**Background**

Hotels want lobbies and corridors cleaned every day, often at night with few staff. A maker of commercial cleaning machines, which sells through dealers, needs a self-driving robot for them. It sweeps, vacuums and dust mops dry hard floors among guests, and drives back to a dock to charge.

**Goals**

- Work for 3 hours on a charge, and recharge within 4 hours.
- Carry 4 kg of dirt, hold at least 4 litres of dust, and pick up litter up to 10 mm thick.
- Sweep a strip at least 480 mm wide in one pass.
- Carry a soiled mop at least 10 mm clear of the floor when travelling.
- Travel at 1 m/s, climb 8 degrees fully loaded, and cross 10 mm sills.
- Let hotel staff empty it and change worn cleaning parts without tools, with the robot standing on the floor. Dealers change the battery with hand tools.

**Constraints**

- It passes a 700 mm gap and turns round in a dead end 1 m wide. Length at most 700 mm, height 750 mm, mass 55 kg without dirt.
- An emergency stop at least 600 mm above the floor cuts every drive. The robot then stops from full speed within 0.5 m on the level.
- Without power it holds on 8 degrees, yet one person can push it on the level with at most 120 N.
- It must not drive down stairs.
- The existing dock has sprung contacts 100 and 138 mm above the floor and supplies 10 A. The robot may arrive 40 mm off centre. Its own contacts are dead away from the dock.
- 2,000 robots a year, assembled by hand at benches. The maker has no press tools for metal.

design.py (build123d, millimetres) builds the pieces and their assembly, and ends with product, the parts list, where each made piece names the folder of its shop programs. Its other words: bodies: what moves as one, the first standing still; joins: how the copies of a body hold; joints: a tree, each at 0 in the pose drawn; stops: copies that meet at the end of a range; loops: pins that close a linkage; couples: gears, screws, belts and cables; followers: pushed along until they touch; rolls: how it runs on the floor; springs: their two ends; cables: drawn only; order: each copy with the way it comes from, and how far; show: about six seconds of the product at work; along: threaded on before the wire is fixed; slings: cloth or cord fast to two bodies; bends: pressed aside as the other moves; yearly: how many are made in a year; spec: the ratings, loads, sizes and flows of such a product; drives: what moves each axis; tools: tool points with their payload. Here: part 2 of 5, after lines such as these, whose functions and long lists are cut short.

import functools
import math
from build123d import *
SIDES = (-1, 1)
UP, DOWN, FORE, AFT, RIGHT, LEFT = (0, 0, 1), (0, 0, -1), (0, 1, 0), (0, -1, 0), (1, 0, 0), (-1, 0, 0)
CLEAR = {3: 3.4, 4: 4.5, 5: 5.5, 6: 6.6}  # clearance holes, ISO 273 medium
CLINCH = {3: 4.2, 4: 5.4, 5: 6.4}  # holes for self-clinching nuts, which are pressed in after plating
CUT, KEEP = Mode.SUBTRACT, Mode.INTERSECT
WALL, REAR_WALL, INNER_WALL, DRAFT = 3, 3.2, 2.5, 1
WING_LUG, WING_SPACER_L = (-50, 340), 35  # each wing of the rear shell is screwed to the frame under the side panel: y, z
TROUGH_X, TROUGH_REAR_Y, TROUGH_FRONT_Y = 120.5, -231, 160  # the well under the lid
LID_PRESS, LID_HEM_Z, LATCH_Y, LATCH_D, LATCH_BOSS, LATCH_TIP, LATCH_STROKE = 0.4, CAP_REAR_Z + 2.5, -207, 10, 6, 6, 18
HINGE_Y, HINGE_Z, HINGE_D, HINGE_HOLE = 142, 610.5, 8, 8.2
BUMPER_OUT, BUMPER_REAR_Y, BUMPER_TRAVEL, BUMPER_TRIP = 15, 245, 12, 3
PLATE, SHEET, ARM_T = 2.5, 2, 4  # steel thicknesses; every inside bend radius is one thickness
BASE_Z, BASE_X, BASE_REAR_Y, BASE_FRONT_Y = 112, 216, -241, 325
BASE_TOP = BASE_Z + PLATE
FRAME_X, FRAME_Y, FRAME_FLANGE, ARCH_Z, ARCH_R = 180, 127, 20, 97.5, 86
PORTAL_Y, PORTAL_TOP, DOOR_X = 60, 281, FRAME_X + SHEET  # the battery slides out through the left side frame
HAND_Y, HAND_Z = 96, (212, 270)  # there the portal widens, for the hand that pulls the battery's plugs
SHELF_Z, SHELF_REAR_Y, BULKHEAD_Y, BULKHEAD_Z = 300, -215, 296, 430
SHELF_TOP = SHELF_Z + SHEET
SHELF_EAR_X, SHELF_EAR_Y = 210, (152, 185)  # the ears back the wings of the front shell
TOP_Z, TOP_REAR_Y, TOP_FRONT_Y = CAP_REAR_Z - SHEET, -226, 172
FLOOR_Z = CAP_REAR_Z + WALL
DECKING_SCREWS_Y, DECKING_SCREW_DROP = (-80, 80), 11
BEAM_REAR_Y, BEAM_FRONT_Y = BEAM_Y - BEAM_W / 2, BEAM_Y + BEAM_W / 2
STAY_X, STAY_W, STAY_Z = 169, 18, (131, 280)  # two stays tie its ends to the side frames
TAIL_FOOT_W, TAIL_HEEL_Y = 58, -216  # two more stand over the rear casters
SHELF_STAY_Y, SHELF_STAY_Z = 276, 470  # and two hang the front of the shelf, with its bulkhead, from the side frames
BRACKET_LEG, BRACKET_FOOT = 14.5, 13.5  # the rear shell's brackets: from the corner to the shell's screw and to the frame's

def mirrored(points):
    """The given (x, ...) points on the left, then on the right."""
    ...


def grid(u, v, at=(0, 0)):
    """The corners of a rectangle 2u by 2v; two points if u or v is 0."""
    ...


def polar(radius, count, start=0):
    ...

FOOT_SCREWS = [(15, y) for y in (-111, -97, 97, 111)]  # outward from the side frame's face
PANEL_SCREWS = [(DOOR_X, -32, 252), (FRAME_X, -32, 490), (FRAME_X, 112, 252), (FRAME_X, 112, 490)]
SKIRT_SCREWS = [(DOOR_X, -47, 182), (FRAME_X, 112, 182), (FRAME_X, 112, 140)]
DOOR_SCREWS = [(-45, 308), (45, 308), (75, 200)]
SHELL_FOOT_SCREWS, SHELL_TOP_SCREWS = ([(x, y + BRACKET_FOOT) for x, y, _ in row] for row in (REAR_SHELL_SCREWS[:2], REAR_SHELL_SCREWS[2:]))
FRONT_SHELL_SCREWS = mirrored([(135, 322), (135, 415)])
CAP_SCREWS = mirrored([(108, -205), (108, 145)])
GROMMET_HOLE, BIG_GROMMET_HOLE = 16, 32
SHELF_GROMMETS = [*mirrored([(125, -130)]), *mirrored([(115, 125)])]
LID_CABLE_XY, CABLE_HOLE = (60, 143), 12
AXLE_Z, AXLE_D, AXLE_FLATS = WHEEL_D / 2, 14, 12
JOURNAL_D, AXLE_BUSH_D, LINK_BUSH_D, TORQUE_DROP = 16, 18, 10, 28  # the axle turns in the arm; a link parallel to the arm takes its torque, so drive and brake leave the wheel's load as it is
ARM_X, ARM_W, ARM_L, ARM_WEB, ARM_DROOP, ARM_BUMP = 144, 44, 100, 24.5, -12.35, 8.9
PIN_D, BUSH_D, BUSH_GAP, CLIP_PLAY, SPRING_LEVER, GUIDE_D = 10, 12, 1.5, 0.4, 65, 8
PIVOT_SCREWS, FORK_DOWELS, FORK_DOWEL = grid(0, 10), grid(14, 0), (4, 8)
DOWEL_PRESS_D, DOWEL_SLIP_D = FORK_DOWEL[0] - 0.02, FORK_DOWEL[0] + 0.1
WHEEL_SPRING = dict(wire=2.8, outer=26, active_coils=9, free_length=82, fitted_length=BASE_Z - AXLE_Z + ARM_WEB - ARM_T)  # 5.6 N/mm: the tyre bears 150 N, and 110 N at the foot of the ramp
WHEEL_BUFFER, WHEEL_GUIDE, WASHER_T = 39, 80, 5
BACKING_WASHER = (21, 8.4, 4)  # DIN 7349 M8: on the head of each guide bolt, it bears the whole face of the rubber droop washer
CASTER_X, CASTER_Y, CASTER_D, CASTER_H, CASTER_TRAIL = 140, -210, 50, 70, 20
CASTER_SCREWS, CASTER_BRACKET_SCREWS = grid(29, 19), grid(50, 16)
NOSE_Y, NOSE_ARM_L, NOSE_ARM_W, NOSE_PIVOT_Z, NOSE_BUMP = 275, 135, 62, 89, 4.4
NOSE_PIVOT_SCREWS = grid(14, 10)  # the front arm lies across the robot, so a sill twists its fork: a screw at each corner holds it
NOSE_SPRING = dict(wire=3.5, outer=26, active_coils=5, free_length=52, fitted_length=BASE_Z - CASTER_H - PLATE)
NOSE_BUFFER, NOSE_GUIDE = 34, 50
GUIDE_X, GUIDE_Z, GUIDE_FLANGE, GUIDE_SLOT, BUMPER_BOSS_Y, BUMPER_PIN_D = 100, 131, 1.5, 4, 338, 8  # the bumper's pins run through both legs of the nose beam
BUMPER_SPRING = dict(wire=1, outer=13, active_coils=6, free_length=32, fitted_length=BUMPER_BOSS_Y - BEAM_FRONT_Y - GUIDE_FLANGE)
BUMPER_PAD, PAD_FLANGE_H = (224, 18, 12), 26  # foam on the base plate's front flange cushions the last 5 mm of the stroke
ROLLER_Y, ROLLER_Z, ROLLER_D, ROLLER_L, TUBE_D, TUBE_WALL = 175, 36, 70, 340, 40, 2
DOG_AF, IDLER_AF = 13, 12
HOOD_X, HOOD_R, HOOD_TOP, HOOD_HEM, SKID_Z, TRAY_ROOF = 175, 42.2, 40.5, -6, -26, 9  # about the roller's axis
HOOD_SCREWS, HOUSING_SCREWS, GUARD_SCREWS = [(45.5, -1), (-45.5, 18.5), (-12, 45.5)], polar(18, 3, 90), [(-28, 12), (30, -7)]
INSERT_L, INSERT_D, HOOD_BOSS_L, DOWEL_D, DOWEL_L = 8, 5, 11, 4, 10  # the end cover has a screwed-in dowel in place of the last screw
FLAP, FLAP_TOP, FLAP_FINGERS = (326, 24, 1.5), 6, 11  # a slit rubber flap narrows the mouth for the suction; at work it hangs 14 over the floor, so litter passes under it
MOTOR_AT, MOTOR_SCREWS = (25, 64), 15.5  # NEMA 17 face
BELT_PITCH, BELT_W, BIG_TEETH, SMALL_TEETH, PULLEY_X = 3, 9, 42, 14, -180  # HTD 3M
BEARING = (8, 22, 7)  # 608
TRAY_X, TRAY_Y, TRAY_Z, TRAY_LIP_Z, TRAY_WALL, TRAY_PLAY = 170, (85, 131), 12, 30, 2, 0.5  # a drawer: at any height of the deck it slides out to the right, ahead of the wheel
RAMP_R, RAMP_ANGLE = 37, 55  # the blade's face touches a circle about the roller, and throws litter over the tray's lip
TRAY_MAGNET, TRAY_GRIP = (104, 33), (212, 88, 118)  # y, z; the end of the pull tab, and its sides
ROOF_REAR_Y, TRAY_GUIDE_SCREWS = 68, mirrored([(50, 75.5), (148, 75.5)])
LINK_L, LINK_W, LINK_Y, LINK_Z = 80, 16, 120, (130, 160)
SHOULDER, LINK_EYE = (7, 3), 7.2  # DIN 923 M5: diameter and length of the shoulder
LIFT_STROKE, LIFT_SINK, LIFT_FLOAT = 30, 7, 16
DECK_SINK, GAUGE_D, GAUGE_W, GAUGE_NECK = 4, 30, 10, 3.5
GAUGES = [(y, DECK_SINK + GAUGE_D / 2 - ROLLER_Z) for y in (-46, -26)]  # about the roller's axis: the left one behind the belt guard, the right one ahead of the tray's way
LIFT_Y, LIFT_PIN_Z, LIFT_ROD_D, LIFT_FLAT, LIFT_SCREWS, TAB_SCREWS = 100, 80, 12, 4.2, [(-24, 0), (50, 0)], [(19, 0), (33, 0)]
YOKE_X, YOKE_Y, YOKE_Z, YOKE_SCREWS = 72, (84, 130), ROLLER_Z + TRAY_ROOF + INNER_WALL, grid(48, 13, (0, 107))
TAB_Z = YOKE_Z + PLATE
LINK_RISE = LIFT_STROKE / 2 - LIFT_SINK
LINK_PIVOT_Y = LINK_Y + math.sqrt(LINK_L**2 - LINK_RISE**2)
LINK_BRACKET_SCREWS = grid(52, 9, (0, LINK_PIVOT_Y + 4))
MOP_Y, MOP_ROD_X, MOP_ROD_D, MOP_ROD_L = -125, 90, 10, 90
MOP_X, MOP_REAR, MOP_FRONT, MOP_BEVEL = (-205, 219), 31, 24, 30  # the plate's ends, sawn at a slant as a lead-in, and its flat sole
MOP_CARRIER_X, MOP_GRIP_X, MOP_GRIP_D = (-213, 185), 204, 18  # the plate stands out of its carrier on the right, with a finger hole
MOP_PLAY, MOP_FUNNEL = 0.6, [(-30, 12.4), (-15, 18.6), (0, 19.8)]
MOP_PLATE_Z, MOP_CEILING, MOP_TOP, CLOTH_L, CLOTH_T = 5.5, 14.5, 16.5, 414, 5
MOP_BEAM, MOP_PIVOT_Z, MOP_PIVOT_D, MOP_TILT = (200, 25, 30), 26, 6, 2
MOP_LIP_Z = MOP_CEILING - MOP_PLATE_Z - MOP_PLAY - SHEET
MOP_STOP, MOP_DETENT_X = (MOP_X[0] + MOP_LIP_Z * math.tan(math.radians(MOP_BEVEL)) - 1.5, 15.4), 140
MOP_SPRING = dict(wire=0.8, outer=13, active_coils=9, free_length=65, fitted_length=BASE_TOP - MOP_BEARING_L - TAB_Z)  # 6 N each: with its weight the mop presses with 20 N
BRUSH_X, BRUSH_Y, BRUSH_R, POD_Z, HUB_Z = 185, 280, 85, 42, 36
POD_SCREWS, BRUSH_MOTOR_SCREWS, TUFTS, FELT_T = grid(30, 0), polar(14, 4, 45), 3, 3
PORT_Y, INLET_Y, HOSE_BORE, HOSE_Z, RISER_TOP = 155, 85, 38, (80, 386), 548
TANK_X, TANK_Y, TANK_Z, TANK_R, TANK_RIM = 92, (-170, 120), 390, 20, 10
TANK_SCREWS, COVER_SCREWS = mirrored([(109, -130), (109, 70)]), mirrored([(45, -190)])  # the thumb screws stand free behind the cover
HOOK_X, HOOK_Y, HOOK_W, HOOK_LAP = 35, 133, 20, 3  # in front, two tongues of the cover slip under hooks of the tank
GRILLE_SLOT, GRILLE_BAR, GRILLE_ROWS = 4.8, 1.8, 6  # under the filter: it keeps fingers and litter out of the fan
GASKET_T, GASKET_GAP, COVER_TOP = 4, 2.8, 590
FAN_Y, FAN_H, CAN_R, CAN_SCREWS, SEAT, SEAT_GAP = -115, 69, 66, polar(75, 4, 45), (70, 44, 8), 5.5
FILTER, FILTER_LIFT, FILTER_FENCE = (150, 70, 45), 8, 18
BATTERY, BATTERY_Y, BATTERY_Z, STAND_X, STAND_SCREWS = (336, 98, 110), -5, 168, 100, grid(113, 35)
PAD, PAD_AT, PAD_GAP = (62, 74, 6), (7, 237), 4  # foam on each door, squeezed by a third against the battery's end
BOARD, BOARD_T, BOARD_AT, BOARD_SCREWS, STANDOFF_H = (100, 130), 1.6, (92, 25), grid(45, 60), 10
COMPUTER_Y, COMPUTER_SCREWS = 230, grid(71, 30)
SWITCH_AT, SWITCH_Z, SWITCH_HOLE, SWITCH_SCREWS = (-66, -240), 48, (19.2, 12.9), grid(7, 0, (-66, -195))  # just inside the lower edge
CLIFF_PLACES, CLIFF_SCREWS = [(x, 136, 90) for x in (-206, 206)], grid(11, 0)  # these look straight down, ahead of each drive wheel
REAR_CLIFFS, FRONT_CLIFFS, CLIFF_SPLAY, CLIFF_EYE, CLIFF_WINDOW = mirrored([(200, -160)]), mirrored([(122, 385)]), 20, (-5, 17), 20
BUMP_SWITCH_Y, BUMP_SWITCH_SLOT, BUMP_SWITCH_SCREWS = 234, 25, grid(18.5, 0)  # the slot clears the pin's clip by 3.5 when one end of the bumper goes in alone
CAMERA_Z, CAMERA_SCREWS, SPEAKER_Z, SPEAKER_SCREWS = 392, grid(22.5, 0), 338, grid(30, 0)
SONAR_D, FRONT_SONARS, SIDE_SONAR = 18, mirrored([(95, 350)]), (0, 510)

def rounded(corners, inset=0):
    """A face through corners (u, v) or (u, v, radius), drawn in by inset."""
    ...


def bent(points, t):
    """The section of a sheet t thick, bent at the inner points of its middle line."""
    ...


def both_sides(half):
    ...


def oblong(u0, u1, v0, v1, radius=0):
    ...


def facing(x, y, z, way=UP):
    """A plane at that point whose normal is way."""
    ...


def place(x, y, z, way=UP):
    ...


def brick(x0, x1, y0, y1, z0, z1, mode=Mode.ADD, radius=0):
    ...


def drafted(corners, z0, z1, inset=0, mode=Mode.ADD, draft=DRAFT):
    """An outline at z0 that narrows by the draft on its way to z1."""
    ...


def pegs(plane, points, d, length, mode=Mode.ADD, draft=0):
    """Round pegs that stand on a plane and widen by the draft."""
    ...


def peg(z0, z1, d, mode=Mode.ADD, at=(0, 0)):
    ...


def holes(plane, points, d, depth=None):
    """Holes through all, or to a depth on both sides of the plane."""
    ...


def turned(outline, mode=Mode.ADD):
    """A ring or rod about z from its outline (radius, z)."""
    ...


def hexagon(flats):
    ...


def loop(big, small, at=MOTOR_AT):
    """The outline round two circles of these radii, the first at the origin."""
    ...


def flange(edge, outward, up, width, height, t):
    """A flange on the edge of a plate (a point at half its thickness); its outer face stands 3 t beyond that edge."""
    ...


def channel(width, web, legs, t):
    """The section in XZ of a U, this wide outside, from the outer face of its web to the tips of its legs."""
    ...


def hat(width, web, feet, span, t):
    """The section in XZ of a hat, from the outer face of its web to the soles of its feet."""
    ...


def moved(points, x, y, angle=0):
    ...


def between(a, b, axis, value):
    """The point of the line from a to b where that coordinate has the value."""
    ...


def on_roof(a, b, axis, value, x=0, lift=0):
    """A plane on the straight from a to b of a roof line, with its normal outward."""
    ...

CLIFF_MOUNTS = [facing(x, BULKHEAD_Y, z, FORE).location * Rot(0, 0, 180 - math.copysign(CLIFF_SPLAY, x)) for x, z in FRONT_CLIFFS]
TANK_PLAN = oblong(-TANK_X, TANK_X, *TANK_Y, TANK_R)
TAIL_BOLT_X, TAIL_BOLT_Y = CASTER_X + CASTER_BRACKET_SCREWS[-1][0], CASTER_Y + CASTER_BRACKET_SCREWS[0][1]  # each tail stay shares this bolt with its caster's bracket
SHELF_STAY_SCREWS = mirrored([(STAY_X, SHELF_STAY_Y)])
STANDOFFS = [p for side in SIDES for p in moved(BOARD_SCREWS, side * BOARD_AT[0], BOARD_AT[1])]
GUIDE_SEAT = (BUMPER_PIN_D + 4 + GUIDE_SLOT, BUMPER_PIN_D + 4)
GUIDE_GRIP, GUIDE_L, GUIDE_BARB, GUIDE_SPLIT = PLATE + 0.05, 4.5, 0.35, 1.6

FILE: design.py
@functools.cache
def make_nose_stay():
    low, high = STAY_Z
    front, rear = BEAM_REAR_Y - ARM_T / 2, FRAME_Y + ARM_T / 2
    with BuildPart() as stay:
        extrude(Plane.YZ * bent([(front, low - 9), (front, low + 15), (rear, high - 15), (rear, high + 9)], ARM_T), STAY_W / 2, both=True)
        for y, z in ((front, low), (rear, high)):
            holes(Plane.XZ.offset(-y), [(0, z)], CLEAR[5], ARM_T)
    return stay.part


@functools.cache
def make_tail_stay():
    """A strut from a rear caster up to the side frame; it widens toward its foot."""
    half, high = TAIL_FOOT_W / 2, STAY_Z[1]
    heel, knee = Vector(0, TAIL_HEEL_Y, BASE_TOP + PLATE / 2), Vector(0, -FRAME_Y - PLATE / 2, high - 15)
    slant, length = facing(*heel, Vector(RIGHT).cross(knee - heel)), (knee - heel).length
    with BuildPart() as stay:
        extrude(Plane.YZ * bent([(TAIL_BOLT_Y - 8, heel.Z), (heel.Y, heel.Z), (knee.Y, knee.Z), (knee.Y, high + 9)], PLATE), half, both=True)
        extrude(slant * rounded(both_sides([(half, -40), (half, 15), (STAY_W / 2, length - 15), (STAY_W / 2, length + 40)])), 40, both=True, mode=KEEP)
        holes(Plane.XY.offset(BASE_TOP), grid(TAIL_BOLT_X - STAY_X, 0, (0, TAIL_BOLT_Y)), CLEAR[5], 4)
        holes(Plane.XZ.offset(FRAME_Y), [(0, high)], CLEAR[5], 4)
    return stay.part


@functools.cache
def make_shelf_stay():
    rear, foot = FRAME_Y + ARM_T / 2, SHELF_TOP + ARM_T / 2
    with BuildPart() as stay:
        extrude(Plane.YZ * bent([(rear, SHELF_STAY_Z + 9), (rear, SHELF_STAY_Z - 15), (SHELF_STAY_Y - 15, foot), (SHELF_STAY_Y + 9, foot)], ARM_T), STAY_W / 2, both=True)
        holes(Plane.XZ.offset(-rear), [(0, SHELF_STAY_Z)], CLEAR[5], ARM_T)
        holes(Plane.XY.offset(foot), [(0, SHELF_STAY_Y)], CLEAR[5], ARM_T)
    return stay.part


@functools.cache
def make_shell_bracket():
    """An angle; its corner lies at the origin, its foot points forward."""
    with BuildPart() as bracket:
        extrude(Plane.YZ * bent([(BRACKET_FOOT + 7.5, SHEET / 2), (SHEET / 2, SHEET / 2), (SHEET / 2, BRACKET_LEG + 7)], SHEET), 9, both=True)
        holes(Plane.XY, [(0, BRACKET_FOOT)], CLINCH[4])
        holes(Plane.XZ, [(0, BRACKET_LEG)], CLEAR[4])
    return bracket.part


def cover_screws(seat):
    """Those screws (y, z) of a panel and a skirt whose bosses stand on the frame, or on the door."""
    return [(y, z) for x, y, z in PANEL_SCREWS + SKIRT_SCREWS if x == seat]


FRAME_NUTS = [*cover_screws(FRAME_X), *DOOR_SCREWS, WING_LUG]


@functools.cache
def make_side_frame():
    """Its outer face lies at x = 0. It is the same both ways, so one piece serves both sides."""
    edge, foot, top = FRAME_Y - 3 * SHEET, BASE_TOP + 3 * SHEET, TOP_Z - 2
    with BuildPart() as frame:
        with BuildSketch(Plane.YZ):
            add(rounded(both_sides([(edge, foot), (edge, top, 6)])))
            with Locations((0, ARCH_Z)):
                Circle(ARCH_R, mode=CUT)
            add(rounded(oblong(-PORTAL_Y, PORTAL_Y, ARCH_Z, PORTAL_TOP, 4)), mode=CUT)
            add(rounded(oblong(-HAND_Y, HAND_Y, *HAND_Z, 12)), mode=CUT)
            add(rounded(oblong(-92, 92, WING_LUG[1] + 12, 474, 15)), mode=CUT)
        extrude(amount=-SHEET)
        for side in SIDES:
            flange((-SHEET / 2, side * edge, 338), (0, side, 0), LEFT, 370, FRAME_FLANGE, SHEET)
            flange((-SHEET / 2, side * 104, foot), DOWN, RIGHT, 28, 24, SHEET)
        holes(Plane.XY.offset(BASE_TOP), FOOT_SCREWS, CLEAR[4], 4)
        holes(Plane.YZ, [(y, z - DECKING_SCREW_DROP) for y in DECKING_SCREWS_Y for z in (SHELF_Z, TOP_Z)], CLEAR[4], 4)
        holes(Plane.YZ, sorted(set(mirrored(FRAME_NUTS))), CLINCH[4], 4)
        holes(Plane.XZ, [(STAY_X - FRAME_X, z) for z in (STAY_Z[1], SHELF_STAY_Z)], CLEAR[5])
        holes(Plane.YZ, [SIDE_SONAR], SONAR_D + 0.3, 4)
    return frame.part


def decking(rear, front, half):
    """A level plate with a flange down each side, between the side frames."""
    edge, waist = FRAME_X - 4 * SHEET, FRAME_Y - 14
    extrude(rounded(both_sides([(half, rear), (half, -waist, 4), (edge, -waist, 2), (edge, waist, 2), (half, waist, 4), (half, front)])), SHEET)
    for side in SIDES:
        flange((side * edge, 0, SHEET / 2), (side, 0, 0), DOWN, 200, FRAME_FLANGE, SHEET)
    holes(Plane.YZ, [(y, -DECKING_SCREW_DROP) for y in DECKING_SCREWS_Y], CLINCH[4])


@functools.cache
def make_shelf():
    bulkhead = Plane.XZ.offset(-BULKHEAD_Y).shift_origin((0, BULKHEAD_Y, -SHELF_Z))
    with BuildPart() as shelf:
        decking(SHELF_REAR_Y, BULKHEAD_Y - 3 * SHEET, 155)
        extrude(rounded(oblong(-SHELF_EAR_X, SHELF_EAR_X, *SHELF_EAR_Y, 6)), SHEET)
        extrude(rounded(oblong(-STAY_X - STAY_W / 2, STAY_X + STAY_W / 2, SHELF_EAR_Y[0], SHELF_STAY_Y + 10, 6)), SHEET)
        holes(Plane.XY, SHELF_STAY_SCREWS, CLEAR[5], 4)
        flange((0, BULKHEAD_Y - 3 * SHEET, SHEET / 2), FORE, UP, 296, BULKHEAD_Z - SHELF_Z, SHEET)
        extrude(rounded(oblong(-30, 30, INLET_Y - 30, INLET_Y + 52, 30)), SHEET, mode=CUT)  # for the hose
        holes(Plane.XY, moved(polar(45, 8, 22.5), 0, FAN_Y), 18, 4)  # exhaust
        holes(Plane.XY, [(0, FAN_Y)], GROMMET_HOLE, 4)
        holes(Plane.XY, SHELF_GROMMETS, BIG_GROMMET_HOLE, 4)
        holes(Plane.XY, mirrored([BOARD_AT]), 70, 4)
        holes(Plane.XY, STANDOFFS, CLINCH[3], 4)
        holes(Plane.XY, moved(CAN_SCREWS, 0, FAN_Y) + moved(COMPUTER_SCREWS, 0, COMPUTER_Y), CLINCH[4], 4)
        holes(bulkhead, FRONT_SHELL_SCREWS, CLINCH[4], 4)
        for mount in CLIFF_MOUNTS:
            holes(Plane(Pos(0, 0, -SHELF_Z) * mount), CLIFF_SCREWS, CLINCH[3], 4)
        holes(bulkhead, FRONT_CLIFFS, 9, 4)
        holes(bulkhead, FRONT_SONARS, SONAR_D + 0.3, 4)
        holes(bulkhead, moved(CAMERA_SCREWS, 0, CAMERA_Z), CLEAR[3], 4)
        holes(bulkhead, moved(SPEAKER_SCREWS, 0, SPEAKER_Z), CLINCH[3], 4)
        holes(bulkhead, [(0, CAMERA_Z), (0, SPEAKER_Z + 14)], 14, 4)
    return shelf.part


@functools.cache
def make_top_plate():
    with BuildPart() as plate:
        decking(TOP_REAR_Y + 3 * SHEET, TOP_FRONT_Y, 146)
        flange((0, TOP_REAR_Y + 3 * SHEET, SHEET / 2), AFT, DOWN, 200, FRAME_FLANGE, SHEET)
        extrude(rounded(TANK_PLAN, -2), 4, both=True, mode=CUT)
        holes(Plane.XY, CAP_SCREWS + TANK_SCREWS + COVER_SCREWS, CLINCH[4], 4)
        holes(Plane.XY, [LID_CABLE_XY], 2 * CABLE_HOLE, 4)  # the cap's smaller hole keeps the cables off this edge
        holes(Plane.XY, [(0, LATCH_Y)], LATCH_D + 2, 4)
        holes(Plane.XY, SHELL_TOP_SCREWS, CLEAR[4], 4)
    return plate.part


@functools.cache
def make_battery_tray():
    """It carries the battery above the wheels, between two fences."""
    height, edge = BATTERY_Z - BASE_TOP, BATTERY[1] / 2 + 0.75 - 2 * SHEET
    with BuildPart() as tray:
        extrude(hat(2 * STAND_X, height, 0, 2 * STAND_SCREWS[-1][0] + 18, SHEET), edge, both=True)
        for side in SIDES:
            flange((0, side * edge, height - SHEET / 2), (0, side, 0), UP, 150, 20, SHEET)
        holes(Plane.XY, STAND_SCREWS, CLEAR[4], 4)
    return tray.part


@functools.cache
def make_battery_door():
    """Flat, so that one piece serves both sides; it is drawn in y and z."""
    half, foot, top = PORTAL_Y + 12, BATTERY_Z - 3, DOOR_SCREWS[0][1] + 8
    ear_y, ear_z = DOOR_SCREWS[2]
    with BuildPart() as door:
        with BuildSketch():
            add(rounded([(-half, foot, 4), (ear_y + 9, foot, 4), (ear_y + 9, ear_z + 10, 6), (half, ear_z + 22, 6), (half, top, 6), (-half, top, 6)]))
            with Locations((0, ARCH_Z)):
                Circle(ARCH_R, mode=CUT)
        extrude(amount=SHEET)
        holes(Plane.XY, DOOR_SCREWS, CLEAR[4])
        holes(Plane.XY, cover_screws(DOOR_X), CLINCH[4])
    return door.part


@functools.cache
def make_door_pad():
    with BuildPart() as pad:
        with BuildSketch():
            RectangleRounded(*PAD[:2], 5)
        extrude(amount=PAD[2])
    return pad.part


@functools.cache
def make_switch_bracket():
    """It brings the main switch down to where a finger finds it under the rear edge."""
    (x, y), foot_y = SWITCH_AT, SWITCH_SCREWS[0][1]
    top, lip, leg_y = BASE_Z - SHEET / 2, SWITCH_Z + SHEET / 2, foot_y - 13
    with BuildPart() as bracket:
        extrude(Plane.YZ.offset(x) * bent([(foot_y + 9, top), (leg_y, top), (leg_y, lip), (y - 12, lip)], SHEET), 15, both=True)
        with BuildSketch(Plane.XY.offset(SWITCH_Z)), Locations(SWITCH_AT):
            Rectangle(*SWITCH_HOLE)
        extrude(amount=SHEET, mode=CUT)
        holes(Plane.XY.offset(BASE_Z), SWITCH_SCREWS, CLEAR[4], 4)
    return bracket.part


# ---- Running gear


def swing_arm(width, web, t, side_view, slot_end):
    """A channel that swings about x, with seats for two bushes and a slot for the spring's guide."""
    extrude(channel(width, -web, 20, t), 200, both=True)
    extrude(Plane.YZ * rounded(side_view), width, both=True, mode=KEEP)
    holes(Plane.YZ, [(0, 0)], BUSH_D)
    extrude(rounded(oblong(-5, 5, SPRING_LEVER - 8.5, SPRING_LEVER + slot_end, 5)), -web, mode=CUT)


@functools.cache
def make_wheel_arm():
    """Its web stops short of both ends, which leaves room for the nuts of the torque link."""
    r, rear, front = 13, 16, ARM_L - 14
    with BuildPart() as arm:
        swing_arm(ARM_W, ARM_WEB, ARM_T, [(rear, -ARM_WEB), (front, -ARM_WEB), (front, -r, 2), (ARM_L + r, -r, r), (ARM_L + r, r, r), (-r, r, r), (-r, -r, r), (rear, -r, 2)], 13)
        holes(Plane.YZ, [(ARM_L, 0)], AXLE_BUSH_D)
    return arm.part


@functools.cache
def make_torque_lever():
    """It is clamped on the axle's flats, and hangs down to the torque link."""
    with BuildPart() as lever:
        with BuildSketch():
            add(loop(12, 8, (0, -TORQUE_DROP)))
            with BuildSketch(mode=CUT):
                Circle(AXLE_D / 2 + 0.05)
                Rectangle(2 * AXLE_D, AXLE_FLATS + 0.1, mode=KEEP)
        extrude(amount=ARM_T)
        holes(Plane.XY, [(0, -TORQUE_DROP)], 6)
    return lever.part


def flat_link(length, t, eye):
    with BuildPart() as link:
        with BuildSketch():
            SlotCenterToCenter(length, LINK_W)
        extrude(amount=t)
        holes(Plane.XY, grid(length / 2, 0), eye)
    return link.part


@functools.cache
def make_torque_link():
    return flat_link(ARM_L, ARM_T, LINK_BUSH_D)


@functools.cache
def make_caster_arm():
    web = NOSE_PIVOT_Z - CASTER_H
    with BuildPart() as arm:
        swing_arm(NOSE_ARM_W, web, PLATE, [(-14, -web), (NOSE_ARM_L + 38, -web), (NOSE_ARM_L + 38, -2, 4), (40, -2, 10), (14, 12, 10), (-14, 12, 12)], 8.5)
        holes(Plane.XY, moved(CASTER_SCREWS, 0, NOSE_ARM_L, 90), CLEAR[5])
    return arm.part


WHEEL_FORK_W, NOSE_FORK_W = (width + 2 * (BUSH_GAP + ARM_T) for width in (ARM_W, NOSE_ARM_W))


def fork(width, height, cheek, screws):
    """A bracket under the base plate for an arm's pin; cheek is the lower half of its side view."""
    extrude(channel(width, height, min(corner[1] for corner in cheek), ARM_T), 17, both=True)
    extrude(Plane.YZ * rounded(both_sides([*cheek, (17, height)])), width, both=True, mode=KEEP)
    holes(Plane.YZ, [(0, 0)], PIN_D)
    holes(Plane.XY, screws, CLEAR[5])


@functools.cache
def make_wheel_pivot():
    """Both cheeks are tapped for the torque link, so that one piece serves both sides."""
    with BuildPart() as bracket:
        fork(WHEEL_FORK_W, BASE_Z - AXLE_Z, [(7.5, -TORQUE_DROP - 8, 8), (17, 0, 20)], PIVOT_SCREWS)
        holes(Plane.YZ, [(0, -TORQUE_DROP)], 6)
        holes(Plane.XY, FORK_DOWELS, DOWEL_PRESS_D)
    return bracket.part


@functools.cache
def make_caster_pivot():
    with BuildPart() as bracket:
        fork(NOSE_FORK_W, BASE_Z - NOSE_PIVOT_Z, [(17, -12, 12)], NOSE_PIVOT_SCREWS)
    return bracket.part


CLIPS = {8: (16, 1), 6: (12, 0.7)}  # DIN 6799: groove, outside diameter, thickness


def grooves(d, groove, starts):
    """Grooves for E-clips in a rod along z."""
    for z in starts:
        turned(oblong(groove / 2, d, z, z + CLIPS[groove][1] + 0.05), CUT)


def rod_outline(d, z0, z1, chamfer=0.5):
    return [(0, z0), (d / 2 - chamfer, z0), (d / 2, z0 + chamfer), (d / 2, z1 - chamfer), (d / 2 - chamfer, z1), (0, z1)]


def clipped_pin(d, span, groove):
    """A pin with an E-clip's groove just beyond each end of span."""
    with BuildPart() as pin:
        turned(rod_outline(d, -span / 2 - 4, span / 2 + 4))
        grooves(d, groove, (span / 2 + CLIP_PLAY, -span / 2 - CLIP_PLAY - 0.05 - CLIPS[groove][1]))
    return pin.part


@functools.cache
def make_wheel_pin():
    return clipped_pin(PIN_D - 0.04, WHEEL_FORK_W, 8)


@functools.cache
def make_caster_pin():
    return clipped_pin(PIN_D - 0.04, NOSE_FORK_W, 8)


HINGE_SPAN = 2 * (TROUGH_X + WALL + 1.2)


@functools.cache
def make_hinge_rod():
    return clipped_pin(HINGE_D, HINGE_SPAN, 6)


def sleeve(outer, bore, length):
    with BuildPart() as tube:
        with BuildSketch():
            Circle(outer / 2)
            Circle(bore / 2, mode=CUT)
        extrude(amount=length)
    return tube.part


@functools.cache
def make_wheel_buffer():
    return sleeve(16, GUIDE_D - 0.4, WHEEL_BUFFER)


@functools.cache
def make_caster_buffer():
    return sleeve(16, GUIDE_D - 0.4, NOSE_BUFFER)


@functools.cache
def make_droop_washer():
    return sleeve(20, GUIDE_D - 0.4, WASHER_T)


@functools.cache
def make_backing_washer():
    return sleeve(*BACKING_WASHER)


def coil(spring):
    return sleeve(spring["outer"], spring["outer"] - 2 * spring["wire"], spring["fitted_length"])


@functools.cache
def make_wheel_spring():
    return coil(WHEEL_SPRING)


@functools.cache
def make_caster_spring():
    return coil(NOSE_SPRING)


@functools.cache
def make_bumper_spring():
    return coil(BUMPER_SPRING)


@functools.cache
def make_mop_spring():
    return coil(MOP_SPRING)


@functools.cache
def make_caster_bracket():
    with BuildPart() as bracket:
        extrude(hat(80, 0, BASE_Z - CASTER_H, 116, PLATE), 26, both=True)
        holes(Plane.XY, CASTER_SCREWS, CLEAR[5])
        holes(Plane.XY, CASTER_BRACKET_SCREWS, CLEAR[5])
    return bracket.part


@functools.cache
def make_bumper_guide():
    """A split clip bush: it closes as its two barbs pass the nose beam, and the pin then keeps it open. Its slot lets one end of the bumper go in alone."""
    length, width = (size - 0.05 for size in GUIDE_SEAT)
    barb = [(width / 2 - 1, -GUIDE_GRIP), (width / 2 + GUIDE_BARB, -GUIDE_GRIP), (width / 2 + GUIDE_BARB, -GUIDE_GRIP - 0.3), (width / 2 - 0.3, -GUIDE_L), (width / 2 - 1, -GUIDE_L)]
    with BuildPart() as guide:
        with BuildSketch():
            SlotOverall(length + 4, width + 4)
        extrude(amount=GUIDE_FLANGE)
        with BuildSketch():
            SlotOverall(length, width)
        extrude(amount=-GUIDE_L)
        chamfer(guide.edges().group_by(Axis.Z)[0], 0.3)
        for side in SIDES:
            extrude(Plane.YZ * rounded([(side * y, z) for y, z in barb]), GUIDE_SLOT / 2, both=True)
        with BuildSketch():
            SlotCenterToCenter(GUIDE_SLOT, BUMPER_PIN_D + 0.3)
            Rectangle(length, GUIDE_SPLIT, align=(Align.MAX, Align.CENTER))
        extrude(amount=GUIDE_L, both=True, mode=CUT)
    return guide.part


@functools.cache
def make_bumper_pad():
    with BuildPart() as pad:
        with BuildSketch():
            RectangleRounded(*BUMPER_PAD[:2], 3)
        extrude(amount=BUMPER_PAD[2])
    return pad.part


BUMPER_PIN_HEAD, BUMPER_PIN_TAP = BUMPER_SPRING["fitted_length"] - BUMPER_TRAVEL, (12, 9)
BUMPER_CLIP_Z = BEAM_REAR_Y - GUIDE_FLANGE - BUMPER_BOSS_Y - CLIPS[6][1]


@functools.cache
def make_bumper_pin():
    """Its shoulder stops the bumper going in, and its clip coming out; its tail breaks the switch's beam early in the stroke."""
    r, tail, (drill, thread) = BUMPER_PIN_D / 2, BUMP_SWITCH_Y + BUMPER_TRIP - BUMPER_BOSS_Y, BUMPER_PIN_TAP
    with BuildPart() as pin:
        turned([(0, tail), (r - 0.5, tail), (r, tail + 0.5), (r, -BUMPER_PIN_HEAD), (5, -BUMPER_PIN_HEAD), (5, -0.3), (4.7, 0), (0, 0)])
        turned([(0, 0), (2, 0), (2, -thread), (1.65, -thread), (1.65, -drill), (0, -drill - 1)], CUT)
        grooves(BUMPER_PIN_D, 6, [BUMPER_CLIP_Z - 0.05])
    return pin.part


# ---- Brush deck. Its pieces are drawn about the roller's axis

HOOD_SECTION = [(-HOOD_R, SKID_Z), (HOOD_R, SKID_Z), (HOOD_R - 1.2, HOOD_TOP, 32), (1.2 - HOOD_R, HOOD_TOP, 3.5)]
SKID = [(30, SKID_Z), (45, SKID_Z, 8), (66, -10, 3), (66.1, HOOD_HEM), (52, 9, 8), (50.5, 33, 6), (30, 33)]  # a ramp at each end lifts the deck over a sill
EAR_T, PLUG_FLANGE, PLUG_DEPTH, PULLEY_L = 4, 2, 26, 19
BEARING_FLANGE, HOUSING_L, HOUSING_FLANGE_D, HOUSING_D, HOUSING_BORE = 4, 17, 44, 28, 19
SPINDLE_TIP, DOG_L, COLLAR_D = ROLLER_L / 2 - PLUG_FLANGE - PLUG_DEPTH + 0.5, 14, 11
SPINDLE_SEAT = (HOOD_X - SPINDLE_TIP - 2 * BEARING[2], HOOD_X - SPINDLE_TIP)


DECK_TAB_SCREWS = moved(TAB_SCREWS, 0, LIFT_Y)
HOOD_BORES = [place(side * HOOD_X, y, z, (-side, 0, 0)) for side in SIDES for y, z in HOOD_SCREWS]  # for the inserts, facing inward


def hood_room(inset):
    """The roller's chamber, open at the bottom and at both ends."""
    walls = [between(HOOD_SECTION[0], HOOD_SECTION[3], 1, -60), between(HOOD_SECTION[1], HOOD_SECTION[2], 1, -60), *HOOD_SECTION[2:]]
    return Plane.YZ * rounded(walls, inset)


def boss_pocket(side, mode=Mode.ADD):
    """It cores the hood's rear boss out from below."""
    y, z = HOOD_SCREWS[1]
    return drafted(oblong(*sorted(side * (HOOD_X - x) for x in (2, HOOD_BOSS_L - 2)), y - 3, 0.2 - HOOD_R, 1), TRAY_ROOF, z - 4.5, mode=mode)


def on_deck(points):
    return moved(points, 0, -ROLLER_Y)

@functools.cache
def make_hood():
    rear, roof_top, port = ROOF_REAR_Y - ROLLER_Y, TRAY_ROOF + INNER_WALL, on_deck([(0, PORT_Y)])
    with BuildPart() as hood:
        extrude(Plane.YZ * rounded(HOOD_SECTION), HOOD_X, both=True)
        brick(-200, 200, 0, 60, -40, HOOD_HEM, CUT)  # mouth
        brick(-200, 200, -60, 0, -40, TRAY_ROOF, CUT)  # throat
        brick(-TRAY_X, TRAY_X, rear, 2 - HOOD_R, TRAY_ROOF, roof_top)
        for side in SIDES:
            ear = [(HOOD_X - EAR_T + 0.3, SKID_Z), (HOOD_X, SKID_Z), (HOOD_X, 34), (HOOD_X - EAR_T + 0.6, 34), (HOOD_X - EAR_T, HOOD_HEM)]
            with BuildPart():
                extrude(Plane.XZ * rounded([(side * x, z) for x, z in ear]), 70, both=True)
                extrude(Plane.YZ * rounded(SKID), HOOD_X, both=True, mode=KEEP)
            for (y, z), (left, right, foot) in zip(HOOD_SCREWS, ((8, 5, HOOD_HEM), (5, 8, TRAY_ROOF), (5, 5, HOOD_TOP - 1))):
                boss = [(y - left - 0.2, foot), (y + right + 0.2, foot), (y + right, z + 5, 4.5), (y - left, z + 5, 4.5)]
                with BuildPart():
                    extrude(Plane.YZ.offset(side * HOOD_X) * rounded(boss), -side * HOOD_BOSS_L)
                    extrude(Plane.XZ * rounded([(side * (HOOD_X - x), v) for x, v in ((0, foot), (HOOD_BOSS_L, foot), (HOOD_BOSS_L - 0.3, z + 6), (0, z + 6))]), 70, both=True, mode=KEEP)
            boss_pocket(side, mode=CUT)
            for x in (side * 80, side * 130):
                with BuildPart():
                    extrude(Plane.XZ * rounded([(x - 0.9, roof_top - 1), (x + 0.9, roof_top - 1), (x + 0.6, 34), (x - 0.6, 34)]), 120, both=True)
                    extrude(Plane.YZ * rounded([(rear + 1, TRAY_ROOF), (-HOOD_R + 2, TRAY_ROOF), (-HOOD_R + 2, 34), (rear + 1, roof_top + 3)]), HOOD_X, both=True, mode=KEEP)
        pegs(Plane.XY.offset(HOOD_TOP - 1), port, HOSE_BORE, 25, draft=-0.5)
        extrude(hood_room(INNER_WALL), HOOD_X + 1, both=True, mode=CUT)
        pegs(Plane.XY.offset(HOOD_TOP - 4), port, HOSE_BORE - 4.4, 30, CUT, -0.5)
        holes(Plane.XY.offset(TRAY_ROOF), on_deck(YOKE_SCREWS + DECK_TAB_SCREWS + TRAY_GUIDE_SCREWS), CLEAR[4], 3)
        for spot in HOOD_BORES:
            pegs(Plane(spot), [(0, 0)], INSERT_D, INSERT_L + 1, CUT)
    return hood.part


FLAP_PLANE = on_roof(HOOD_SECTION[2], HOOD_SECTION[1], 1, FLAP_TOP)


@functools.cache
def make_front_flap():
    length, height, t = FLAP
    free = height - FLAP_TOP + HOOD_HEM - 1
    with BuildPart() as flap:
        with BuildSketch():
            Rectangle(length, height, align=(Align.CENTER, Align.MIN))
            with Locations((0, height)), GridLocations(length / FLAP_FINGERS, 0, FLAP_FINGERS - 1, 1):
                Rectangle(2, 2 * free, mode=CUT)
        extrude(amount=t)
    return flap.part


def end_plate(outline):
    extrude(rounded(outline), SHEET)
    holes(Plane.XY, [(0, 0)], HOUSING_BORE)
    holes(Plane.XY, HOUSING_SCREWS, CLEAR[3])


PLATE_FOOT_Z, PLATE_TOP_Z = SKID_Z + 1, HOOD_SCREWS[2][1] + 6  # the steel stays 1 mm behind the nylon skids
PLATE_NOSE = [(44, PLATE_FOOT_Z, 8), (64, -10, 3), (64, -4, 3), (54, 8, 6)]


@functools.cache
def make_end_cover():
    """It leaves the tray's way free."""
    with BuildPart() as cover:
        end_plate([(-42, PLATE_FOOT_Z, 4), *PLATE_NOSE, (53, HOOD_TOP, 16), (0, HOOD_TOP + 1, 3), (-5, PLATE_TOP_Z, 5), (-20, PLATE_TOP_Z, 5), (-42, 42, 6), (-55, 26, 6),
                   (-55, TRAY_ROOF + 1, 3), (-42, TRAY_ROOF + 1, 2)])
        holes(Plane.XY, HOOD_SCREWS[:2], CLEAR[4])
        holes(Plane.XY, HOOD_SCREWS[2:], DOWEL_D + 0.3)
        holes(Plane.XY, GAUGES[1:], CLINCH[5])
    return cover.part


@functools.cache
def make_drive_plate():
    """Its tail is the tray's end stop, to which the tray's magnet clings."""
    y, z = MOTOR_AT
    with BuildPart() as plate:
        end_plate([(-86, PLATE_FOOT_Z, 8), *PLATE_NOSE, (53, 32, 4), (y + 23, HOOD_TOP, 4), (y + 23, z + 24, 4), (y - 23, z + 24, 4), (y - 23, PLATE_TOP_Z, 2), (-20, PLATE_TOP_Z, 5),
                   (-42, 42, 6), (-86, TRAY_ROOF, 4)])
        holes(Plane.XY, HOOD_SCREWS, CLEAR[4])
        with BuildSketch():  # slots to tension the belt
            with Locations(MOTOR_AT):
                SlotCenterToCenter(2, 22.4, rotation=90)
            with Locations(*grid(MOTOR_SCREWS, MOTOR_SCREWS, MOTOR_AT)):
                SlotCenterToCenter(2, CLEAR[3], rotation=90)
        extrude(amount=SHEET, mode=CUT)
        holes(Plane.XY, GUARD_SCREWS, CLINCH[3])
        holes(Plane.XY, GAUGES[:1], CLINCH[5])
    return plate.part


GUARD_R, GUARD_H, GUARD_WALL = (24.5, 14.5), 26, 2  # it stays above the skids and the foot of the drive plate


def guard_body(inset, z0, z1):
    lean = math.tan(math.radians(DRAFT))
    return [Pos(0, 0, -z) * loop(*(r - inset - z * lean for r in GUARD_R)) for z in (z0, z1)]


@functools.cache
def make_belt_guard():
    with BuildPart() as guard:
        loft(guard_body(0, 0, GUARD_H), ruled=True)
        with BuildSketch():
            for u, v in GUARD_SCREWS:
                SlotCenterPoint((0.8 * u, 0.8 * v), (u, v), 9)
        extrude(amount=-GUARD_WALL)
        loft(guard_body(GUARD_WALL, -1, GUARD_H - GUARD_WALL), ruled=True, mode=CUT)
        holes(Plane.XY, GUARD_SCREWS, CLEAR[3], 3)
    return guard.part


@functools.cache
def make_bearing_housing():
    """It reaches into the roller's end, which makes a labyrinth against hair; the end plate shuts the bearings in."""
    r, seat, rim_r, neck, bore = BEARING[1] / 2, 2 * BEARING[2], HOUSING_FLANGE_D / 2, HOUSING_D / 2, HOUSING_BORE / 2
    with BuildPart() as housing:
        turned([(r + 0.5, 0), (rim_r - 0.3, 0), (rim_r, -0.3), (rim_r, -BEARING_FLANGE), (neck, -BEARING_FLANGE), (neck, 0.5 - HOUSING_L), (neck - 0.5, -HOUSING_L),
                (bore, -HOUSING_L), (bore, -seat), (r, -seat), (r, -0.5)])
        holes(Plane.XY, HOUSING_SCREWS, 3, BEARING_FLANGE + 1)
    return housing.part


def spindle(flats, stub):
    """From the hexagon that drives the roller's plug (z = 0) to the end of the stub beyond the bearings."""
    r, nose, (shoulder, groove), end = BEARING[0] / 2, flats / 2 - 0.5, SPINDLE_SEAT, SPINDLE_SEAT[1] + stub
    with BuildPart() as part:
        turned([(0, 0), (nose, 0), (nose + 2, 2), (nose + 2, DOG_L), (COLLAR_D / 2, DOG_L), (COLLAR_D / 2, shoulder), (r, shoulder), (r, end - 0.5), (r - 0.5, end), (0, end)])
        extrude(hexagon(flats), end, mode=KEEP)
        grooves(BEARING[0], 6, [groove])
    return part.part


@functools.cache
def make_drive_spindle():
    return spindle(DOG_AF, -PULLEY_X + PULLEY_L - HOOD_X)


@functools.cache
def make_idler_spindle():
    return spindle(IDLER_AF, 3.5)


@functools.cache
def make_roller_tube():
    return sleeve(TUBE_D, TUBE_D - 2 * TUBE_WALL, ROLLER_L - 2 * PLUG_FLANGE)


def end_plug(flats):
    r = TUBE_D / 2 - TUBE_WALL
    with BuildPart() as plug:
        turned([(15.9, PLUG_FLANGE), (TUBE_D / 2, PLUG_FLANGE), (TUBE_D / 2, 0), (r - 0.12, 0), (r - 0.25, -14), (r - 0.7, -14.5), (10, -14.5), (9.8, -PLUG_DEPTH - 2.5), (0, -PLUG_DEPTH - 2.5), (0, -12), (15.7, -12)])
        extrude(Pos(0, 0, -PLUG_DEPTH) * hexagon(flats + 0.2), PLUG_DEPTH - 12, taper=-0.5, mode=CUT)
    return plug.part


@functools.cache
def make_roller_plug():
    return end_plug(DOG_AF)


@functools.cache
def make_idler_plug():
    return end_plug(IDLER_AF)


ROOF_Z = ROLLER_Z + TRAY_ROOF
TRAY_TOP, TRAY_PLAN = ROOF_Z - TRAY_PLAY, oblong(-TRAY_X, TRAY_X, *TRAY_Y, 3)
TRAY_MOUTH = both_sides([(TRAY_X - 6, TRAY_LIP_Z), (TRAY_X - 5, TRAY_TOP + 1)])
TRAY_NOTCH = [(90, TRAY_TOP - 2.5), (125, TRAY_TOP - 2.5), (125.5, ROOF_Z), (89.5, ROOF_Z)]  # the left wall passes under the yoke's screws


def magnet_slot(grow=0):
    """The seat of the tray's magnet, open at the top: y, z."""
    (y, z), r = TRAY_MAGNET, 5.1 + grow
    return [(y - r, z - r, r - 0.1), (y + r, z - r, r - 0.1), (y + r + 0.2, ROOF_Z), (y - r - 0.2, ROOF_Z)]


@functools.cache
def make_tray():
    tip, rear, front = TRAY_GRIP
    with BuildPart() as tray:
        drafted(TRAY_PLAN, TRAY_TOP, TRAY_Z)
        extrude(Pos(0, 0, TRAY_TOP) * rounded([(TRAY_X - 1, rear), (tip, rear, 12), (tip, front, 12), (TRAY_X - 1, front)]), -INNER_WALL)
        holes(Plane.XY, [(tip - 15, (rear + front) / 2)], 20)
        extrude(Plane.YZ.offset(-HOOD_X) * rounded(magnet_slot(TRAY_WALL)), HOOD_X - TRAY_X + 1)
        extrude(Plane.YZ.offset(-HOOD_X) * rounded(magnet_slot()), 3, mode=CUT)
        extrude(Plane.YZ.offset(-HOOD_X) * rounded(TRAY_NOTCH), 10, mode=CUT)
        drafted(TRAY_PLAN, TRAY_TOP, TRAY_Z + TRAY_WALL, TRAY_WALL, CUT)
        extrude(Plane.XZ.offset(4 - TRAY_Y[1]) * rounded(TRAY_MOUTH), -8, mode=CUT)
    return tray.part


def on_ramp(*points):
    """Points (up the blade's face from where it is nearest the roller, depth under that face) as y and z."""
    return moved([(s, RAMP_R + n) for s, n in points], ROLLER_Y, ROLLER_Z, 180 - RAMP_ANGLE)


def tee(stem, head, under, depth):
    """Half widths and depths of a T under the blade, from its upper side to its lower one."""
    half = [(stem, BLADE_T), (stem, under), (head, under), (head, depth)]
    return on_ramp(*[(TEE_AT + s, n) for s, n in both_sides(half)])


GUIDE_WALL, SLOT_WALL, BLADE_T, BLADE_L, BLADE_TOE_Y = 1.7, 1.5, 1.6, 2 * HOOD_X - 1, 158
TEE_AT, TEE_HEAD, TEE_DEPTH = 4.5, 3.1, 5.2
GUIDE_BACK_Y, GUIDE_FOOT_Z = TRAY_Y[0] - 0.3, TRAY_Z - GUIDE_WALL
SLOT_LOW, SLOT_HIGH, SLOT_LIP, SLOT_BACK = TEE_AT - TEE_HEAD - SLOT_WALL, TEE_AT + TEE_HEAD + SLOT_WALL, BLADE_T + SLOT_WALL, TEE_DEPTH + SLOT_WALL
TRAY_GUIDE_SECTION = [(ROOF_REAR_Y, ROOF_Z), (GUIDE_BACK_Y, ROOF_Z, 0.5), (GUIDE_BACK_Y, TRAY_Z, 0.5), (*between(*on_ramp((0, SLOT_BACK), (1, SLOT_BACK)), 1, TRAY_Z), 0.5),
                      *on_ramp((SLOT_HIGH, SLOT_BACK), (SLOT_HIGH, SLOT_LIP), (18.5, SLOT_LIP), (18.5, BLADE_T)), *tee(1.3, TEE_HEAD, SLOT_LIP, TEE_DEPTH), *on_ramp((SLOT_LOW, BLADE_T)),
                      (*between(*on_ramp((SLOT_LOW, 0), (SLOT_LOW, 1)), 1, GUIDE_FOOT_Z), 1.5), (GUIDE_BACK_Y - GUIDE_WALL, GUIDE_FOOT_Z, 1.5),
                      (GUIDE_BACK_Y - GUIDE_WALL, ROOF_Z - SHEET, 1), (ROOF_REAR_Y, ROOF_Z - SHEET)]
BLADE_SECTION = [(BLADE_TOE_Y - 0.4, DECK_SINK), (BLADE_TOE_Y, DECK_SINK + 0.8), *on_ramp((-5.5, 0), (20.5, 0), (20.5, BLADE_T)),
                 *tee(1, TEE_HEAD - 0.3, SLOT_LIP + 0.2, TEE_DEPTH - 0.3), *on_ramp((-6, BLADE_T))]


@functools.cache
def make_tray_guide():
    """It hangs from the hood's roof, holds the tray on three sides, and carries the blade, so no drag reaches the tray."""
    with BuildPart() as guide:
        extrude(Plane.YZ * rounded(TRAY_GUIDE_SECTION), TRAY_X, both=True)
        holes(Plane.XY.offset(ROOF_Z), TRAY_GUIDE_SCREWS, CLINCH[4], 3)
    return guide.part


@functools.cache
def make_guide_blade():
    """A rubber ramp whose toe wipes the floor at work. Its T lies in the slot of the tray's guide between the end plates, and slides out once the end cover is off."""
    with BuildPart() as blade:
        extrude(Plane.YZ * rounded(BLADE_SECTION), BLADE_L / 2, both=True)
    return blade.part


@functools.cache
def make_yoke():
    rear, front = YOKE_Y
    top = LINK_Z[1] + 9 - YOKE_Z
    with BuildPart() as yoke:
        extrude(channel(2 * YOKE_X, 0, top, PLATE), front, dir=FORE)
        extrude(Plane.YZ * rounded([(rear, 0), (front, 0), (front, top, 8), (2 * LINK_Y - front, top, 8), (2 * LINK_Y - front, 17, 5), (rear, 17, 3)]), 100, both=True, mode=KEEP)
        holes(Plane.YZ, [(LINK_Y, z - YOKE_Z) for z in LINK_Z], 5)
        holes(Plane.XY, YOKE_SCREWS, CLINCH[4])
        holes(Plane.XY, DECK_TAB_SCREWS, CLEAR[4])
    return yoke.part


TAB_X = LIFT_FLAT + (SHOULDER[1] - PLATE) / 2


@functools.cache
def make_lift_tab():
    """The actuator's pin lifts it by the top of its window; the window's width lets the deck swing on its links."""
    top = LIFT_PIN_Z + SHOULDER[0] / 2 - TAB_Z
    with BuildPart() as tab:
        extrude(Plane.XZ * bent([(40, PLATE / 2), (TAB_X + PLATE / 2, PLATE / 2), (TAB_X + PLATE / 2, top + 4.5)], PLATE), 12, both=True)
        extrude(Plane.YZ * rounded(oblong(-5, 4.5, top - SHOULDER[0] - LIFT_FLOAT, top, 3)), 10, mode=CUT)
        holes(Plane.XY, TAB_SCREWS, CLINCH[4])
    return tab.part


@functools.cache
def make_link():
    return flat_link(LINK_L, PLATE, LINK_EYE)


@functools.cache
def make_link_bracket():
    y, top = LINK_PIVOT_Y, LINK_Z[1] + LINK_RISE + 9 - BASE_TOP
    with BuildPart() as bracket:
        extrude(channel(2 * YOKE_X, 0, top, PLATE), y + 20, dir=FORE)
        extrude(Plane.YZ * rounded([(y - 12, 0), (y + 20, 0), (y + 20, 18, 5), (y + 9, top, 8), (y - 12, top, 8)]), 100, both=True, mode=KEEP)
        holes(Plane.YZ, [(y, z + LINK_RISE - BASE_TOP) for z in LINK_Z], 5)
        holes(Plane.XY, LINK_BRACKET_SCREWS, CLEAR[4])
    return bracket.part


# ---- Mop and side brushes

MOP_HOOK = [(10, 2), (10, MOP_LIP_Z + SHEET, 0.5), (18, MOP_LIP_Z + SHEET, 0.5), (18, MOP_LIP_Z, 0.5), (12, MOP_LIP_Z), (12, 2)]
MOP_RAMP = [(MOP_FRONT - 0.7, 2, 2), (MOP_FRONT + 11.8, 11.2, 0.5), (MOP_FRONT + 13, 9.6, 0.5), (MOP_FRONT, 0, 4)]  # the front edge rides up a sill, and clears the dropped wheel
MOP_PLATE_SECTION = [*MOP_HOOK, *MOP_RAMP, (-MOP_REAR, 0, 0.5), (-MOP_REAR, 2, 0.5), *both_sides(MOP_HOOK)[len(MOP_HOOK):]]
MOP_SLOT = SHEET + MOP_PLAY
MOP_DEPTH = MOP_SLOT + SHEET
MOP_WEB, MOP_FIN_Y, MOP_FIN_TOP, DETENT_HOLE, STOP_PIN = MOP_TOP - MOP_CEILING, MOP_BEAM[1] / 2 - SHEET - 0.3, MOP_PIVOT_Z + 6 - MOP_CEILING, 2.5, (3, 8)
STOP_HOLE_D = STOP_PIN[0] - 0.02
MOP_CARRIER_SECTION = both_sides([(18.4, 0), (18.4, -MOP_SLOT), (12.4, -MOP_SLOT, 0.5), (12.4, -MOP_DEPTH, 0.5), (21, -MOP_DEPTH, 0.5), (21, MOP_WEB, 1),
                                  (MOP_FIN_Y, MOP_WEB), (MOP_FIN_Y, MOP_FIN_TOP, 1), (MOP_FIN_Y - 2.5, MOP_FIN_TOP, 1), (MOP_FIN_Y - 2.5, MOP_WEB, 0.5)])
MOP_RODS = grid(MOP_ROD_X, 0)


@functools.cache
def make_mop_plate():
    (left, right), height = MOP_X, 15
    slant = height * math.tan(math.radians(MOP_BEVEL))
    with BuildPart() as plate:
        extrude(Plane.YZ.offset(left) * rounded(MOP_PLATE_SECTION), right - left, dir=RIGHT)
        extrude(Plane.XZ * rounded([(left, 0), (right, 0), (right - slant, height), (left + slant, height)]), 50, both=True, mode=KEEP)
        holes(Plane.XY, [(MOP_GRIP_X, 0)], MOP_GRIP_D)
        holes(Plane.XY, [(MOP_DETENT_X, 0)], DETENT_HOLE)
    return plate.part


@functools.cache
def make_mop_carrier():
    left, right = MOP_CARRIER_X
    with BuildPart() as carrier:
        extrude(Plane.YZ.offset(left) * rounded(MOP_CARRIER_SECTION), right - left, dir=RIGHT)
        extrude(Pos(right, 0) * rounded([*[(x, -y) for x, y in MOP_FUNNEL], *MOP_FUNNEL[::-1]]), -MOP_DEPTH, mode=CUT)
        holes(Plane.XZ, [(0, MOP_PIVOT_Z - MOP_CEILING)], MOP_PIVOT_D + 0.2)
        holes(Plane.XY, [(MOP_DETENT_X, 0)], CLINCH[5])
        holes(Plane.XY, [MOP_STOP], STOP_HOLE_D)
    return carrier.part


@functools.cache
def make_mop_beam():
    """A stock channel; it is drawn on its back."""
    length, width, depth = MOP_BEAM
    with BuildPart() as beam:
        brick(-length / 2, length / 2, -width / 2, width / 2, 0, depth)
        brick(-length / 2, length / 2, SHEET - width / 2, width / 2 - SHEET, SHEET, depth, CUT)
        holes(Plane.XY, MOP_RODS, CLEAR[5])
        holes(Plane.XY, TAB_SCREWS, CLEAR[4])
        holes(Plane.XZ, [(0, TAB_Z - MOP_PIVOT_Z)], MOP_PIVOT_D + 0.1)
    return beam.part


@functools.cache
def make_mop_cloth():
    """Notched at both ends, so that either way round it leaves the plate's finger hole open."""
    end, r = CLOTH_L / 2, MOP_GRIP_D / 2
    with BuildPart() as cloth:
        extrude(rounded(both_sides([(end, -MOP_REAR - 2, 6), (end, -r, 2), (MOP_GRIP_X - r, -r, 6), (MOP_GRIP_X - r, r, 6), (end, r, 2), (end, MOP_FRONT + 2, 6)])), CLOTH_T)
    return cloth.part


POD_H = BASE_Z - POD_Z


@functools.cache
def make_brush_pod():
    with BuildPart() as pod:
        turned([(0, -POD_H), (22.5, -POD_H, 3), (23.8, 0), (0, 0)])
        with BuildSketch():
            SlotCenterToCenter(2 * POD_SCREWS[1][0], 13)
        extrude(amount=-3)
        turned([(0, INNER_WALL - POD_H), (20, INNER_WALL - POD_H, 0.5), (21.3, 0), (0, 0)], CUT)
        holes(Plane.XY, POD_SCREWS, CLEAR[4], 4)
        holes(Plane.XY, BRUSH_MOTOR_SCREWS, CLEAR[3])
        holes(Plane.XY, [(0, 0)], 12.3)
    return pod.part


TUFT_R, SOCKET_DEPTH = 14, 14


def d_shaft(play=0):
    """The section of the gearmotor's 6 mm shaft with its flat."""
    r, flat = 3 + play, 2.5 + play
    v = math.sqrt(r * r - flat * flat)
    return Face(Wire([Edge.make_three_point_arc((flat, v), (-r, 0), (flat, -v)), Edge.make_line((flat, -v), (flat, v))]))


@functools.cache
def make_brush_hub():
    with BuildPart() as hub:
        turned([(0, 0), (22.5, 0, 3), (24, -SOCKET_DEPTH), (22, -SOCKET_DEPTH), (20.7, -INNER_WALL, 0.6), (5.9, -INNER_WALL), (5.7, -SOCKET_DEPTH - 4), (0, -SOCKET_DEPTH - 4)])
        pegs(Plane.XY.offset(-SOCKET_DEPTH), polar(TUFT_R, TUFTS), 8.6, SOCKET_DEPTH - 1, draft=DRAFT)
        pegs(Plane.XY.offset(-SOCKET_DEPTH), polar(TUFT_R, TUFTS), 5.35, SOCKET_DEPTH - INNER_WALL, CUT, -0.5)
        loft([d_shaft(0.2), Pos(0, 0, -SOCKET_DEPTH) * d_shaft(0.07)], mode=CUT)
        peg(-SOCKET_DEPTH - 4, -SOCKET_DEPTH, 8.2, CUT)
    return hub.part


@functools.cache
def make_felt_seal():
    return sleeve(20, 6, FELT_T)


# ---- Air path

TANK_RIM_Z = FLOOR_Z + WALL
TANK_FLOOR = TANK_Z + INNER_WALL
FILTER_PLAN = oblong(-FILTER[0] / 2, FILTER[0] / 2, FAN_Y - FILTER[1] / 2, FAN_Y + FILTER[1] / 2, 3)


HOOK_WALL_Y = HOOK_Y + HOOK_LAP + 1
HOOK_FRONT_Y, COVER_Z = HOOK_WALL_Y + INNER_WALL, TANK_RIM_Z + GASKET_GAP


def rim(half, front, ears=()):
    """The outline of the tank's rim, with ears behind for the thumb screws, tabs in front, and ears at the sides."""
    with BuildSketch() as sketch:
        add(rounded(TANK_PLAN, -TANK_RIM))
        for x, y in COVER_SCREWS:
            add(rounded(oblong(x - 18, x + 18, y - 8, TANK_Y[0], 8)))
        for side in SIDES:
            add(rounded(oblong(side * HOOK_X - half, side * HOOK_X + half, TANK_Y[1], front, 2)))
        for x, y in ears:
            SlotCenterPoint((x - math.copysign(6, x), y), (x, y), 16)
    return sketch.sketch


def hook_room(side):
    """The room under a hook, which runs on down through the rim; the hook's tip has a lead-in."""
    top, half = COVER_Z + WALL, HOOK_W / 2 + 1
    with BuildPart() as room:
        extrude(Plane.YZ * rounded([(HOOK_Y - 0.8, FLOOR_Z), (HOOK_WALL_Y + 0.2, FLOOR_Z), (HOOK_WALL_Y, top), (HOOK_Y + 1.2, top), (HOOK_Y - 0.6, top + 1.2)]), TANK_X, both=True)
        drafted(oblong(side * HOOK_X - half, side * HOOK_X + half, TANK_Y[1], HOOK_FRONT_Y), FLOOR_Z, top + 2, mode=KEEP)
    return room.part


def grille():
    """Slots on both sides of a cross bar, within the bore of the fan's seat."""
    with BuildSketch() as slots:
        for k in range(GRILLE_ROWS):
            x = (k - (GRILLE_ROWS - 1) / 2) * (GRILLE_SLOT + GRILLE_BAR)
            near, far = (GRILLE_BAR + GRILLE_SLOT) / 2, math.sqrt(((SEAT[1] - GRILLE_SLOT) / 2) ** 2 - x**2)
            with Locations(*grid(0, (near + far) / 2, (x, FAN_Y))):
                SlotCenterToCenter(far - near, GRILLE_SLOT, rotation=90)
    return slots.sketch


@functools.cache
def make_tank():
    inlet = [(0, INLET_Y)]
    with BuildPart() as tank:
        drafted(TANK_PLAN, TANK_RIM_Z, TANK_Z)
        extrude(Pos(0, 0, FLOOR_Z) * rim(HOOK_W / 2 + 8, HOOK_FRONT_Y, TANK_SCREWS), WALL)
        for side in SIDES:
            drafted(oblong(side * HOOK_X - HOOK_W / 2, side * HOOK_X + HOOK_W / 2, HOOK_Y, HOOK_FRONT_Y), TANK_RIM_Z, COVER_Z + WALL + INNER_WALL)
            add(hook_room(side), mode=CUT)
        drafted(TANK_PLAN, TANK_RIM_Z, TANK_FLOOR, INNER_WALL, CUT)
        pegs(facing(0, 0, TANK_Z + 1, DOWN), [(0, -INLET_Y)], HOSE_BORE, 27, draft=-0.5)  # spigot for the hose
        pegs(Plane.XY.offset(TANK_Z + 1), inlet, HOSE_BORE, RISER_TOP - TANK_Z - 1, draft=-0.5)  # the riser fills the bag from the top, so no dirt runs back
        pegs(Plane.XY.offset(TANK_Z - 26), inlet, HOSE_BORE - 4.4, RISER_TOP - TANK_Z + 26, CUT, -0.5)
        drafted(FILTER_PLAN, TANK_FLOOR, TANK_FLOOR + FILTER_FENCE, -1.1)  # this fence squeezes the filter's 3 mm foam frame by 1 mm
        drafted(FILTER_PLAN, TANK_FLOOR + FILTER_FENCE, TANK_FLOOR, 0.9, CUT)
        for y in (FAN_Y - 28, FAN_Y + 28):  # ribs carry it, so that all its pleats reach the fan
            drafted(oblong(-FILTER[0] / 2, FILTER[0] / 2, y - 0.8, y + 0.8), TANK_FLOOR, TANK_FLOOR + FILTER_LIFT)
        extrude(Pos(0, 0, TANK_Z) * grille(), INNER_WALL, mode=CUT)
        holes(Plane.XY.offset(FLOOR_Z), TANK_SCREWS + COVER_SCREWS, CLEAR[4], 4)
    return tank.part


HANDLE_PLAN, HANDLE_H = oblong(-10, 10, -85, 35, 8), 18


@functools.cache
def make_tank_cover():
    with BuildPart() as cover:
        extrude(Pos(0, 0, COVER_Z) * rim(HOOK_W / 2 + 4, HOOK_Y + HOOK_LAP), WALL)
        drafted(TANK_PLAN, COVER_Z, COVER_TOP, draft=3)
        drafted(HANDLE_PLAN, COVER_TOP, COVER_TOP + HANDLE_H, draft=3)
        pegs(Plane.XY.offset(TANK_RIM_Z), COVER_SCREWS, 9, GASKET_GAP)  # they limit the gasket's squeeze
        drafted(TANK_PLAN, COVER_Z, COVER_TOP - INNER_WALL, INNER_WALL, CUT, 3)
        drafted(HANDLE_PLAN, COVER_TOP - INNER_WALL, COVER_TOP + HANDLE_H - INNER_WALL, INNER_WALL, CUT, 3)
        holes(Plane.XY.offset(COVER_Z), COVER_SCREWS, CLEAR[4], 4)
    return cover.part


@functools.cache
def make_cover_gasket():
    with BuildPart() as gasket:
        extrude(rounded(TANK_PLAN, 1 - TANK_RIM), GASKET_T)
        extrude(rounded(TANK_PLAN), GASKET_T, mode=CUT)
    return gasket.part
